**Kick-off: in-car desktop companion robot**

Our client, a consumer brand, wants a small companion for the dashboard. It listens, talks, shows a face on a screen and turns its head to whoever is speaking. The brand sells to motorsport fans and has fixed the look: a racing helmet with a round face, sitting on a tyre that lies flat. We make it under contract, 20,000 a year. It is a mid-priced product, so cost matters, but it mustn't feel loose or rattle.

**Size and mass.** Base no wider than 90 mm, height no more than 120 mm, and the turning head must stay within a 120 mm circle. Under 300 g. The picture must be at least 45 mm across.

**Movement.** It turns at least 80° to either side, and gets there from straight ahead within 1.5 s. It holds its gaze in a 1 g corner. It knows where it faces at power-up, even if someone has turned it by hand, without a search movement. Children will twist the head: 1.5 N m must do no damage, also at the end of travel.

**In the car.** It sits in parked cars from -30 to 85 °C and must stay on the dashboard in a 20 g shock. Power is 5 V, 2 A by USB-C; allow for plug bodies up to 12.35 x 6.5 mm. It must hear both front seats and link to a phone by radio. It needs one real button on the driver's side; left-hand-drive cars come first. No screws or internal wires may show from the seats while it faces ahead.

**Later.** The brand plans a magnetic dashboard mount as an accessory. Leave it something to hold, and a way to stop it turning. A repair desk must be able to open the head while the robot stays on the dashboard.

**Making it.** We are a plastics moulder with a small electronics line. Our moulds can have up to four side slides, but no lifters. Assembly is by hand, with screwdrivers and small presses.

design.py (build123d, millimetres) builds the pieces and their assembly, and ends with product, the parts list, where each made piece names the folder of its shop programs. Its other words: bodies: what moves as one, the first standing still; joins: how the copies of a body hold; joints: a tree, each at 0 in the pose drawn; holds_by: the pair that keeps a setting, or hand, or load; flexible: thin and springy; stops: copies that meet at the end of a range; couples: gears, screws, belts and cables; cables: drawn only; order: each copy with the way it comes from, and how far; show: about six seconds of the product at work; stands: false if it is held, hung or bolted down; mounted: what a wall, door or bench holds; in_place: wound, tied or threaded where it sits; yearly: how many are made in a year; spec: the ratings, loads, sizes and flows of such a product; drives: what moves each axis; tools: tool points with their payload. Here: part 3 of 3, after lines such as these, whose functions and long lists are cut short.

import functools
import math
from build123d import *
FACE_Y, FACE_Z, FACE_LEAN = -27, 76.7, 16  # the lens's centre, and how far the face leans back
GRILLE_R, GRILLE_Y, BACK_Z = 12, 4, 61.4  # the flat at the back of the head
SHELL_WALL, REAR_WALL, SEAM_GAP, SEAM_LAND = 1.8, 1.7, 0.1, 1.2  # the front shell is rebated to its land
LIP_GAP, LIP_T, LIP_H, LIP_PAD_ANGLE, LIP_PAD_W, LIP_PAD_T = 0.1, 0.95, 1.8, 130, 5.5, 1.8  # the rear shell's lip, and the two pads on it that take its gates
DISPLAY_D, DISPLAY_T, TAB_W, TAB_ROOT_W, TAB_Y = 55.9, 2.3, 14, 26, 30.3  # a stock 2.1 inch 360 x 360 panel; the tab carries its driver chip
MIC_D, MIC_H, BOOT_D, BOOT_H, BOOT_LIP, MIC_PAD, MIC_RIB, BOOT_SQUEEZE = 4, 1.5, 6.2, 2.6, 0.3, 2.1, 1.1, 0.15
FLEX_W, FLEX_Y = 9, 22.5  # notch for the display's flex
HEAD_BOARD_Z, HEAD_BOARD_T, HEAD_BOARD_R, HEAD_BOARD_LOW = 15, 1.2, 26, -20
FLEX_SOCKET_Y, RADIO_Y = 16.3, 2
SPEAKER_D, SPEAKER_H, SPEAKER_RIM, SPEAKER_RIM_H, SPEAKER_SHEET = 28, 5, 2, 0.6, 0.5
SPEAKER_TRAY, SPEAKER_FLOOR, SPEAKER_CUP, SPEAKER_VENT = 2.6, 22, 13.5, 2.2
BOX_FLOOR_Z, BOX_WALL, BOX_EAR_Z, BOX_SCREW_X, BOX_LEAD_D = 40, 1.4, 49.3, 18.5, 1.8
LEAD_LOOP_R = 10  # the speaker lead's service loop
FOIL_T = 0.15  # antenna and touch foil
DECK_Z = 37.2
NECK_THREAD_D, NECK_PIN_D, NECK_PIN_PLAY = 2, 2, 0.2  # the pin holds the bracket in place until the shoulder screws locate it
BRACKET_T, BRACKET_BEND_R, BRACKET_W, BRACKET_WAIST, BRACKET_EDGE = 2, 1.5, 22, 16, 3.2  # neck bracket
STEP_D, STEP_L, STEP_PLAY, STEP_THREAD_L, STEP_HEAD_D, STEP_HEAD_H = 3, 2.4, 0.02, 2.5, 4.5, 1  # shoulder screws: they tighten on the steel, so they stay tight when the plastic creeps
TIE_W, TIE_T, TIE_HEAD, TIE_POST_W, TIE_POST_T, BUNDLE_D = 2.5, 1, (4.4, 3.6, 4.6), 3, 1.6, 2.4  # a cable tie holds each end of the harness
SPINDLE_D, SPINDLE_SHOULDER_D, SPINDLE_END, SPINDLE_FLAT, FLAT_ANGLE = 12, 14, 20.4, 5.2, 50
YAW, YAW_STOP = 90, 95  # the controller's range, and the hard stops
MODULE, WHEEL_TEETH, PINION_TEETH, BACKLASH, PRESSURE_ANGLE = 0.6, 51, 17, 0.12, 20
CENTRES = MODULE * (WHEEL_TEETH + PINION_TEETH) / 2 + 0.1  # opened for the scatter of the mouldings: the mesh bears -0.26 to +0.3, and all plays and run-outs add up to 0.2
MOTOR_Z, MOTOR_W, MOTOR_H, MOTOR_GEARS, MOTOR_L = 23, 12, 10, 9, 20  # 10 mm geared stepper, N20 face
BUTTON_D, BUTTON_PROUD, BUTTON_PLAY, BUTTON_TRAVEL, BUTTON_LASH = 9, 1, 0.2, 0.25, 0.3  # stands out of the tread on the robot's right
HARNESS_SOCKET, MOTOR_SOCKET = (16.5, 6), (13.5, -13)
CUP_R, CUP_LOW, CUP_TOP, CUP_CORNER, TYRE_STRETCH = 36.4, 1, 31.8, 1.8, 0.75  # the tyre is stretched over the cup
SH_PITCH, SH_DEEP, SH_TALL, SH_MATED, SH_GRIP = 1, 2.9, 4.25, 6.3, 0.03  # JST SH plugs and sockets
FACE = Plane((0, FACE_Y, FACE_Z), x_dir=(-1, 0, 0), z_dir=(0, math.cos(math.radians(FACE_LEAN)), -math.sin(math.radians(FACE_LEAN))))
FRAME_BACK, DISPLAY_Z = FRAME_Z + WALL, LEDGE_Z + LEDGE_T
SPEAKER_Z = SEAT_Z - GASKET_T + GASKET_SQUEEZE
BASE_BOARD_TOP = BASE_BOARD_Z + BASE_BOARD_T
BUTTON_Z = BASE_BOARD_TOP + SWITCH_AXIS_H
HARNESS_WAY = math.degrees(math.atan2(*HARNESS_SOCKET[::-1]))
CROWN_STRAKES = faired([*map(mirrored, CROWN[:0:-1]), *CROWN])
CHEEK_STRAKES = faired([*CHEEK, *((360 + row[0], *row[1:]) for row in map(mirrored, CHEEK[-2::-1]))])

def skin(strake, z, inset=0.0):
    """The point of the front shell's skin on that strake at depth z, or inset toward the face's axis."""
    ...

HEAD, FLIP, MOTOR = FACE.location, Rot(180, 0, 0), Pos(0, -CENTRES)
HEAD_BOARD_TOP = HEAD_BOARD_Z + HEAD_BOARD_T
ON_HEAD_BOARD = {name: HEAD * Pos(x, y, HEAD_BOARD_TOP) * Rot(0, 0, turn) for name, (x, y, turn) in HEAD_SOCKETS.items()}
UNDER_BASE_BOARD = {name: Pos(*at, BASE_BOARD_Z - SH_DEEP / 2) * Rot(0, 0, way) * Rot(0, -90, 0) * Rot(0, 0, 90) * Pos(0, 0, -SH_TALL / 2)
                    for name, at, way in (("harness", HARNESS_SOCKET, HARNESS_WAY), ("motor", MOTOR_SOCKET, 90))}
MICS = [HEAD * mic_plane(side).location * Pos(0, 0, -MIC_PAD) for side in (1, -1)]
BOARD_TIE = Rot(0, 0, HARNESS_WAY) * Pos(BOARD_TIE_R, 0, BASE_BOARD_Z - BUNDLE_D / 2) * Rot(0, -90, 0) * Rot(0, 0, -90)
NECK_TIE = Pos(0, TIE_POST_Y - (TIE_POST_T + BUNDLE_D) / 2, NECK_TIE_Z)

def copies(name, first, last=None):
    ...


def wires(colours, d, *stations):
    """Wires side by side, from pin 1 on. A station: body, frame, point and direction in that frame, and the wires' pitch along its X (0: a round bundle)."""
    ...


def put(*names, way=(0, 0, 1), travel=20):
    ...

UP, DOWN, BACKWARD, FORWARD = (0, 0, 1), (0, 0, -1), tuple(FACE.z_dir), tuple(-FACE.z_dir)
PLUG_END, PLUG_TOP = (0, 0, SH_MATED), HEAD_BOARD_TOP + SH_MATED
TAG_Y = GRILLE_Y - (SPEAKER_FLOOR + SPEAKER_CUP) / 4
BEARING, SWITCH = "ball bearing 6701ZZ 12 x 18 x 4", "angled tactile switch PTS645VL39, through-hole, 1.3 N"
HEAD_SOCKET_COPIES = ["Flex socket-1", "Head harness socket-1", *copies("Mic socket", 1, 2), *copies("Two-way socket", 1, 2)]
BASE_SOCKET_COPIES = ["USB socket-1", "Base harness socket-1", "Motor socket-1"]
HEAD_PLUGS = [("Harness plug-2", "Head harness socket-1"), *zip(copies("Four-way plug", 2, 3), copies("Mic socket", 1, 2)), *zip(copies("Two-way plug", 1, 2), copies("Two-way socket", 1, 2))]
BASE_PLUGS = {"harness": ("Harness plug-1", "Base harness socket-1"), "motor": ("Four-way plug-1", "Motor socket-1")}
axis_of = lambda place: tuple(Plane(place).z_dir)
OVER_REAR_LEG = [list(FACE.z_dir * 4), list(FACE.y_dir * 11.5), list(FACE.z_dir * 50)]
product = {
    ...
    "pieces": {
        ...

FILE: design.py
        "Wave washer": {"bought": "wave spring washer for 18 mm bearings, 17.7 x 15.3 x 0.3, 1.0 free, 36 N/mm", "material": "spring steel", "finish": "blackened steel", "grams": 0.15, "flexible": True},
        "Cable tie": {"bought": "cable tie 2.5 x 100, nylon, 80 N", "material": "PA6", "finish": "black plastic", "grams": 0.1, "flexible": True},
        "Angle magnet": {"bought": "ring magnet 20 x 14 x 1.5, magnetised across, notched at its north pole, neodymium N35SH", "material": "neodymium", "finish": "nickel", "grams": 1.8},
        "Switch body": {"bought": SWITCH, "material": "PA6", "finish": "black plastic", "grams": 0.45},
        "Switch key": {"bought": SWITCH, "material": "PA6", "finish": "black plastic", "grams": 0.03},
        "USB socket": {"bought": "USB-C receptacle TYPE-C-31-M-12, 16 pins, 5 A", "material": "stainless steel 304", "finish": "steel", "grams": 0.9},
        "Flex socket": {"bought": "FPC connector Hirose FH12-12S-0.5SH", "material": "PA6", "finish": "beige plastic", "grams": 0.2},
        "Base harness socket": {"bought": "connector socket JST SM08B-SRSS-TB", "material": "PA6", "finish": "ivory plastic", "grams": 0.15},
        "Motor socket": {"bought": "connector socket JST SM04B-SRSS-TB", "material": "PA6", "finish": "ivory plastic", "grams": 0.1},
        "Head harness socket": {"bought": "connector socket JST BM08B-SRSS-TB", "material": "PA6", "finish": "ivory plastic", "grams": 0.15},
        "Mic socket": {"bought": "connector socket JST BM04B-SRSS-TB", "material": "PA6", "finish": "ivory plastic", "grams": 0.1},
        "Two-way socket": {"bought": "connector socket JST BM02B-SRSS-TB", "material": "PA6", "finish": "ivory plastic", "grams": 0.06},
        "Harness plug": {"bought": "connector plug JST SHR-08V-S, crimped", "material": "PA6", "finish": "white plastic", "grams": 0.1},

        "Four-way plug": {"bought": "connector plug JST SHR-04V-S, crimped", "material": "PA6", "finish": "white plastic", "grams": 0.06},
        "Two-way plug": {"bought": "connector plug JST SHR-02V-S, crimped", "material": "PA6", "finish": "white plastic", "grams": 0.04},
        "Screw": {"bought": "TAPPING 2x6"},
        "Gear screw": {"bought": "TAPPING 1.7x6"},
        "Neck screw": {"bought": "ISO7045 M2x4"},  # with a nylon locking patch, as have the shoulder screws and the motor's
        "Shoulder screw": {"bought": "low-head shoulder screw M2, shoulder 3 x 2.4, cross recess", "material": "cold-heading steel C10C", "finish": "zinc steel", "grams": 0.3, "threads": [
            {"male": True, "d": NECK_THREAD_D, "pitch": 0.4, "from": [0, 0, -STEP_L], "to": [0, 0, -STEP_L - STEP_THREAD_L]}]},
        "Motor screw": {"bought": "ISO7045 M1.6x2.5"},
    },
    "bodies": {
        "base": [],
        "head": ["Turntable-1", "Output gear-1", "Angle magnet-1", *copies("Gear screw", 1, 2), *copies("Bearing inner ring", 1, 2), "Neck bracket-1", "Cable tie-2", *copies("Neck screw", 1, 3), *copies("Shoulder screw", 1, 4),
                 "Head frame-1", "Front shell-1", "Rear shell-1", "Cover lens-1", "Lens tape-1", "Display-1", "Display cushion-1", *copies("Mic mesh", 1, 2), *copies("Mic boot", 1, 2), *copies("Microphone", 1, 2),
                 "Touch foil-1", "Antenna-1", "Head board-1", *HEAD_SOCKET_COPIES, *(plug for plug, _ in HEAD_PLUGS),
                 "Speaker basket-1", "Speaker cone-1", "Speaker gasket-1", "Speaker box-1", *copies("Screw", 1, 13)],
        "rotor": ["Stepper shaft-1", "Pinion-1"],
        "button": ["Button-1", "Switch key-1"],
    },
    "joins": [
        ["Lens tape-1", "Cover lens-1", "glue"], ["Lens tape-1", "Front shell-1", "glue"], ["Display cushion-1", "Display-1", "glue"],
        ["Touch foil-1", "Front shell-1", "glue"], ["Antenna-1", "Front shell-1", "glue"], ["Speaker gasket-1", "Rear shell-1", "glue"],
        *(join for k in (1, 2) for join in ([f"Microphone-{k}", f"Mic boot-{k}", "press"], [f"Mic boot-{k}", "Front shell-1", "glue"], [f"Mic mesh-{k}", "Front shell-1", "glue"])),
        *([socket, "Head board-1", "solder"] for socket in HEAD_SOCKET_COPIES), *([socket, "Base board-1", "solder"] for socket in (*BASE_SOCKET_COPIES, "Switch body-1")),
        *([plug, socket, "press"] for plug, socket in (*HEAD_PLUGS, *BASE_PLUGS.values())),
        ["Cable tie-1", "Base board-1", "tie"], ["Cable tie-2", "Turntable-1", "tie"],
        ["Deck-1", "Bearing sleeve-1", "overmould"], *([ring, "Turntable-1", "press"] for ring in copies("Bearing inner ring", 1, 2)), ["Output gear-1", "Angle magnet-1", "stake"],
        ["Pinion-1", "Stepper shaft-1", "press"], ["Bright ring-1", "Deck-1", "glue"], ["Base cup-1", "Ballast plate-1", "stake"], ["Foot ring-1", "Base cup-1", "glue"],
        ["Tyre-1", "Base cup-1", "press"],
    ],
    "joints": [
        {"name": "yaw", "type": "hinge", "on": "base", "moves": "head", "at": [0, 0, DECK_Z], "axis": [0, 0, 1], "range": [-YAW, YAW]},  # the lug meets the trough's ends at YAW_STOP
        {"name": "motor", "type": "hinge", "on": "base", "moves": "rotor", "at": [0, -CENTRES, MOTOR_Z], "axis": [0, 0, 1]},
        {"name": "button", "type": "slide", "on": "base", "moves": "button", "at": [-CUP_R, 0, BUTTON_Z], "axis": [1, 0, 0], "range": [-BUTTON_LASH, BUTTON_TRAVEL], "holds_by": ["Switch key-1", "Switch body-1"]},
    ],
    "stops": [{"joint": "button", "at": -BUTTON_LASH, "between": ["Button-1", "Base cup-1"]}, {"joint": "button", "at": BUTTON_TRAVEL, "between": ["Switch key-1", "Switch body-1"]}],
    "couples": [{"follows": "motor", "drive": "yaw", "ratio": -WHEEL_TEETH / PINION_TEETH, "between": ["Pinion-1", "Output gear-1"]}],
    "drives": [{"joint": "yaw", "by": ["Stepper-1", "Stepper shaft-1"], "rated": 0.06, "peak": 0.15, "speed": 100}],  # peak: 59 N mm holding x 3 x 0.9; rated: 40 % of that, at 850 steps a second
    "tools": [{"on": "Cover lens-1", "at": [0, FACE_Y, FACE_Z], "payload_kg": 0}],
    # Rails: 5 V, 2 A from the USB-C socket through a 1.5 A resettable fuse; 3.3 V from a linear regulator on the base board (20 mA) and a step-down converter on the head board (500 mA at most, 0.14 W lost).
    # Stepper: 2 x 128 mA at 5 V from the DRV8847 on the base board (limited to 150 mA), by the motor lead; its sleep pin is pulled low when the watchdog runs out or the head lags behind its steps.
    # Angle sensor (TMAG5273, absolute over the whole turn) and motion sensor (LSM6DS3): on the base board's I2C bus, with the ATtiny1614 that steps the motor and reads the button. The joint has no brake or stop button.
    # Neck harness, 8 x 30 AWG through the spindle, pin 1 to pin 1: 2 x 5 V, 2 x ground, I2C between the boards, USB data.
    # Head board (ESP32-S3): display and backlight by the flex, both microphones (a data line each), touch foil and antenna by their leads, speaker from the MAX98357A by its lead.
    "cables": [
        *wires(("red", "red", "black", "black", "yellow", "blue", "green", "white"), 0.6,  # neck harness
               ("base", UNDER_BASE_BOARD["harness"], PLUG_END, UP, SH_PITCH), *(("base", BOARD_TIE, (0, 0, z), UP, 0) for z in (-TIE_W / 2, TIE_W / 2)),
               *(("base", Rot(0, 0, HARNESS_WAY + 90), (0, 0, z), UP, 0) for z in (BASE_BOARD_TOP + 2, SPINDLE_END)),
               ("head", Rot(0, 0, (HARNESS_WAY + 90) / 2), (0, 0, DECK_Z), UP, 0), *(("head", NECK_TIE, (0, 0, z), UP, 0) for z in (-TIE_W / 2, TIE_W)),
               ("head", ON_HEAD_BOARD["harness"], PLUG_END, DOWN, SH_PITCH)),
        *wires(("red", "blue", "yellow", "black"), 0.6,  # motor lead, with a loop for plugging in
               ("base", UNDER_BASE_BOARD["motor"], PLUG_END, UP, SH_PITCH), ("base", MOTOR * Pos(MOTOR_SOCKET[0], -8, 9) * Rot(0, 90, 0), (0, 0, 0), DOWN, 0.7),
               ("base", MOTOR * Pos(MOTOR_H / 2 + 1, 0, MOTOR_Z - MOTOR_L + 5.5) * Rot(0, 0, 90), (0, 0, 0), (0.5, 1, -0.3), SH_PITCH)),
        *wires(("orange",), 0.2,
               ("head", HEAD, (0, FLEX_Y, DISPLAY_Z + DISPLAY_T), UP, 1), ("head", HEAD, (0, FLEX_Y + 0.3, HEAD_BOARD_Z), UP, 1), ("head", HEAD, (0, FLEX_SOCKET_Y + 4.4, HEAD_BOARD_TOP + 0.8), (0, -1, 0), 1)),
        *(wire for place, side, name in zip(MICS, (1, -1), ("right mic", "left mic")) for wire in wires(("red", "black", "yellow", "white"), 0.4,  # microphone leads
            ("head", place, (0, 0, -BOOT_H), (0, 0.8, -0.6), -0.5), ("head", HEAD, (side * 13.5, -24.5, HEAD_BOARD_TOP), UP, -0.5), ("head", HEAD, (side * 14, -17, PLUG_TOP + 5), (0, 1, 0), -0.5),
            ("head", ON_HEAD_BOARD[name], PLUG_END, DOWN, SH_PITCH))),
        *wires(("black", "red"), 0.6,  # speaker lead, 120 long: its loop lets the rear shell stand 80 off for plugging in; it is threaded through the box before it is soldered, and sealed there with a drop of glue
               ("head", HEAD, (0, TAG_Y, SPEAKER_Z - SPEAKER_TRAY - SPEAKER_SHEET - 0.8), DOWN, 2), ("head", HEAD, (0, TAG_Y, BOX_FLOOR_Z + BOX_WALL), DOWN, 0.7),
               ("head", HEAD, (0, TAG_Y, BOX_FLOOR_Z - 1), DOWN, 0.7),
               *(("head", HEAD * Pos(0, GRILLE_Y) * Rot(0, 0, angle), (LEAD_LOOP_R, 0, z), (0, 1, 0), 0.7) for angle, z in zip(range(-45, 316, 90), (34, 33.5, 33, 32, 30))),
               ("head", ON_HEAD_BOARD["speaker"], PLUG_END, DOWN, SH_PITCH)),
        *wires(("yellow", "black"), 0.5,  # touch lead
               ("head", HEAD, skin(CROWN_STRAKES[3], 32, SHELL_WALL + FOIL_T), (0, -1, 0), SH_PITCH), ("head", ON_HEAD_BOARD["touch"], PLUG_END, DOWN, SH_PITCH)),
        *wires(("grey",), 1.1,  # antenna lead, coaxial
               ("head", HEAD, skin(CHEEK_STRAKES[6], 26, SHELL_WALL + FOIL_T), (-0.6, -0.8, 0), 1), ("head", HEAD, (20, 13, 24), (-1, -0.3, -0.1), 1),
               ("head", HEAD, (6, RADIO_Y + 7, HEAD_BOARD_TOP + 3.2), (-0.6, -0.6, -0.5), 1)),
    ],
    "order": [
        *({"group": f"mic {k}", "steps": [{"put": [f"Mic boot-{k}"]}, put(f"Microphone-{k}", way=axis_of(place * FLIP), travel=6)]} for k, place in enumerate(MICS, 1)),
        {"group": "head board", "steps": [{"put": ["Head board-1"]}, put(*HEAD_SOCKET_COPIES, way=BACKWARD)]},
        {"group": "frame", "steps": [{"put": ["Head frame-1"]}, put("@head board", way=BACKWARD, travel=30), put(*copies("Screw", 5, 7), way=BACKWARD, travel=30),
                                     {"put": ["Neck bracket-1"], "path": [list(FACE.z_dir * (BRACKET_T + 0.2)), list(FACE.y_dir * -30)]}, put(*copies("Shoulder screw", 1, 2), way=FORWARD)]},
        {"group": "back", "steps": [{"put": ["Rear shell-1"]}, put("Speaker gasket-1", way=FORWARD, travel=60), put("Speaker basket-1", "Speaker cone-1", way=FORWARD, travel=60),
                                    put("Speaker box-1", way=FORWARD, travel=60), put(*copies("Screw", 8, 9), way=FORWARD, travel=60)]},
        {"group": "head", "steps": [
            {"put": ["Front shell-1"]}, put("Lens tape-1", way=FORWARD), put("Cover lens-1", way=FORWARD), put("Display-1", way=BACKWARD, travel=70), put("Display cushion-1", way=BACKWARD, travel=70),
            *(put(f"Mic mesh-{k}", way=axis_of(place), travel=6) for k, place in enumerate(MICS, 1)),
            *({"put": [f"@mic {k}"], "path": [list(Vector(axis_of(place)) * -8), list(FACE.z_dir * 70)]} for k, place in enumerate(MICS, 1)),
            put("Touch foil-1", "Antenna-1", way=BACKWARD, travel=60), put("@frame", way=BACKWARD, travel=70), put(*copies("Screw", 1, 4), way=BACKWARD, travel=70),
            put("Turntable-1", way=DOWN), put(*copies("Neck screw", 1, 3), way=DOWN, travel=30), put("Bearing outer ring-1", "Bearing inner ring-1", way=DOWN)]},
        {"group": "gear", "steps": [{"put": ["Output gear-1"]}, put("Angle magnet-1", way=DOWN)]},
        {"group": "drive", "steps": [{"put": ["Stepper-1", "Stepper shaft-1"]}, put("Motor bracket-1"), put(*copies("Motor screw", 1, 2)), put("Pinion-1")]},
        {"group": "base board", "steps": [{"put": ["Base board-1"]}, put("Switch body-1", "Switch key-1"), put(*BASE_SOCKET_COPIES, way=DOWN)]},
        # The finished harness is pushed straight down through spindle, gear and board, plug first; it is then plugged in and tied
        {"group": "works", "steps": [
            {"put": ["Bearing sleeve-1"]}, put("Deck-1"), put("Bright ring-1"), put("@head", travel=30), put("Wave washer-1", way=DOWN),
            put("Bearing outer ring-2", "Bearing inner ring-2", way=DOWN), put("@gear", way=DOWN, travel=25), put(*copies("Gear screw", 1, 2), way=DOWN),
            put("@drive", way=DOWN, travel=30), put(*copies("Screw", 14, 15), way=DOWN, travel=30), put("@base board", way=DOWN), put(*copies("Screw", 16, 18), way=DOWN),
            *({"put": [plug], "path": [list(Vector(axis_of(UNDER_BASE_BOARD[name])) * 4), [0, 0, -15]]} for name, (plug, _) in BASE_PLUGS.items()),
            {"put": copies("Cable tie", 1, 2), "in_place": "tied"}]},
        {"put": ["Base cup-1"]}, put("Ballast plate-1", travel=35), put("Tyre-1", travel=40), {"put": ["Button-1"], "path": [[12, 0, 0], [0, 0, 30]]},
        put("@works", travel=45), put(*copies("Screw", 19, 22), way=DOWN, travel=30), put("Foot ring-1", way=DOWN),
        # The rear shell comes last, so the head is serviced without opening the base
        {"put": ["Harness plug-2", *copies("Four-way plug", 2, 3)], "path": OVER_REAR_LEG}, put(*copies("Two-way plug", 1, 2), way=BACKWARD, travel=60),
        {"put": ["@back"], "path": [list(FACE.z_dir * (LIP_H + 0.7)), [0, 70, 0]]}, put(*copies("Screw", 10, 13), way=BACKWARD, travel=30), put(*copies("Shoulder screw", 3, 4), way=BACKWARD, travel=30),
    ],
    "show": [
        {"move": {"button": BUTTON_TRAVEL}, "seconds": 0.2}, {"move": {"button": 0}, "light": True, "seconds": 0.3},
        {"move": {"yaw": 60}, "seconds": 0.9}, {"move": {"yaw": -YAW}, "seconds": 1.7}, {"move": {"yaw": YAW}, "seconds": 2},
        {"move": {"yaw": 0}, "seconds": 1},
    ],
    "stands": False, "mounted": ["Foot ring-1"],  # in use it is stuck to the dashboard: loose, it would tip at 0.9 g
    "spec": {"grams": 250, "volts": 5, "watts": 4},
}
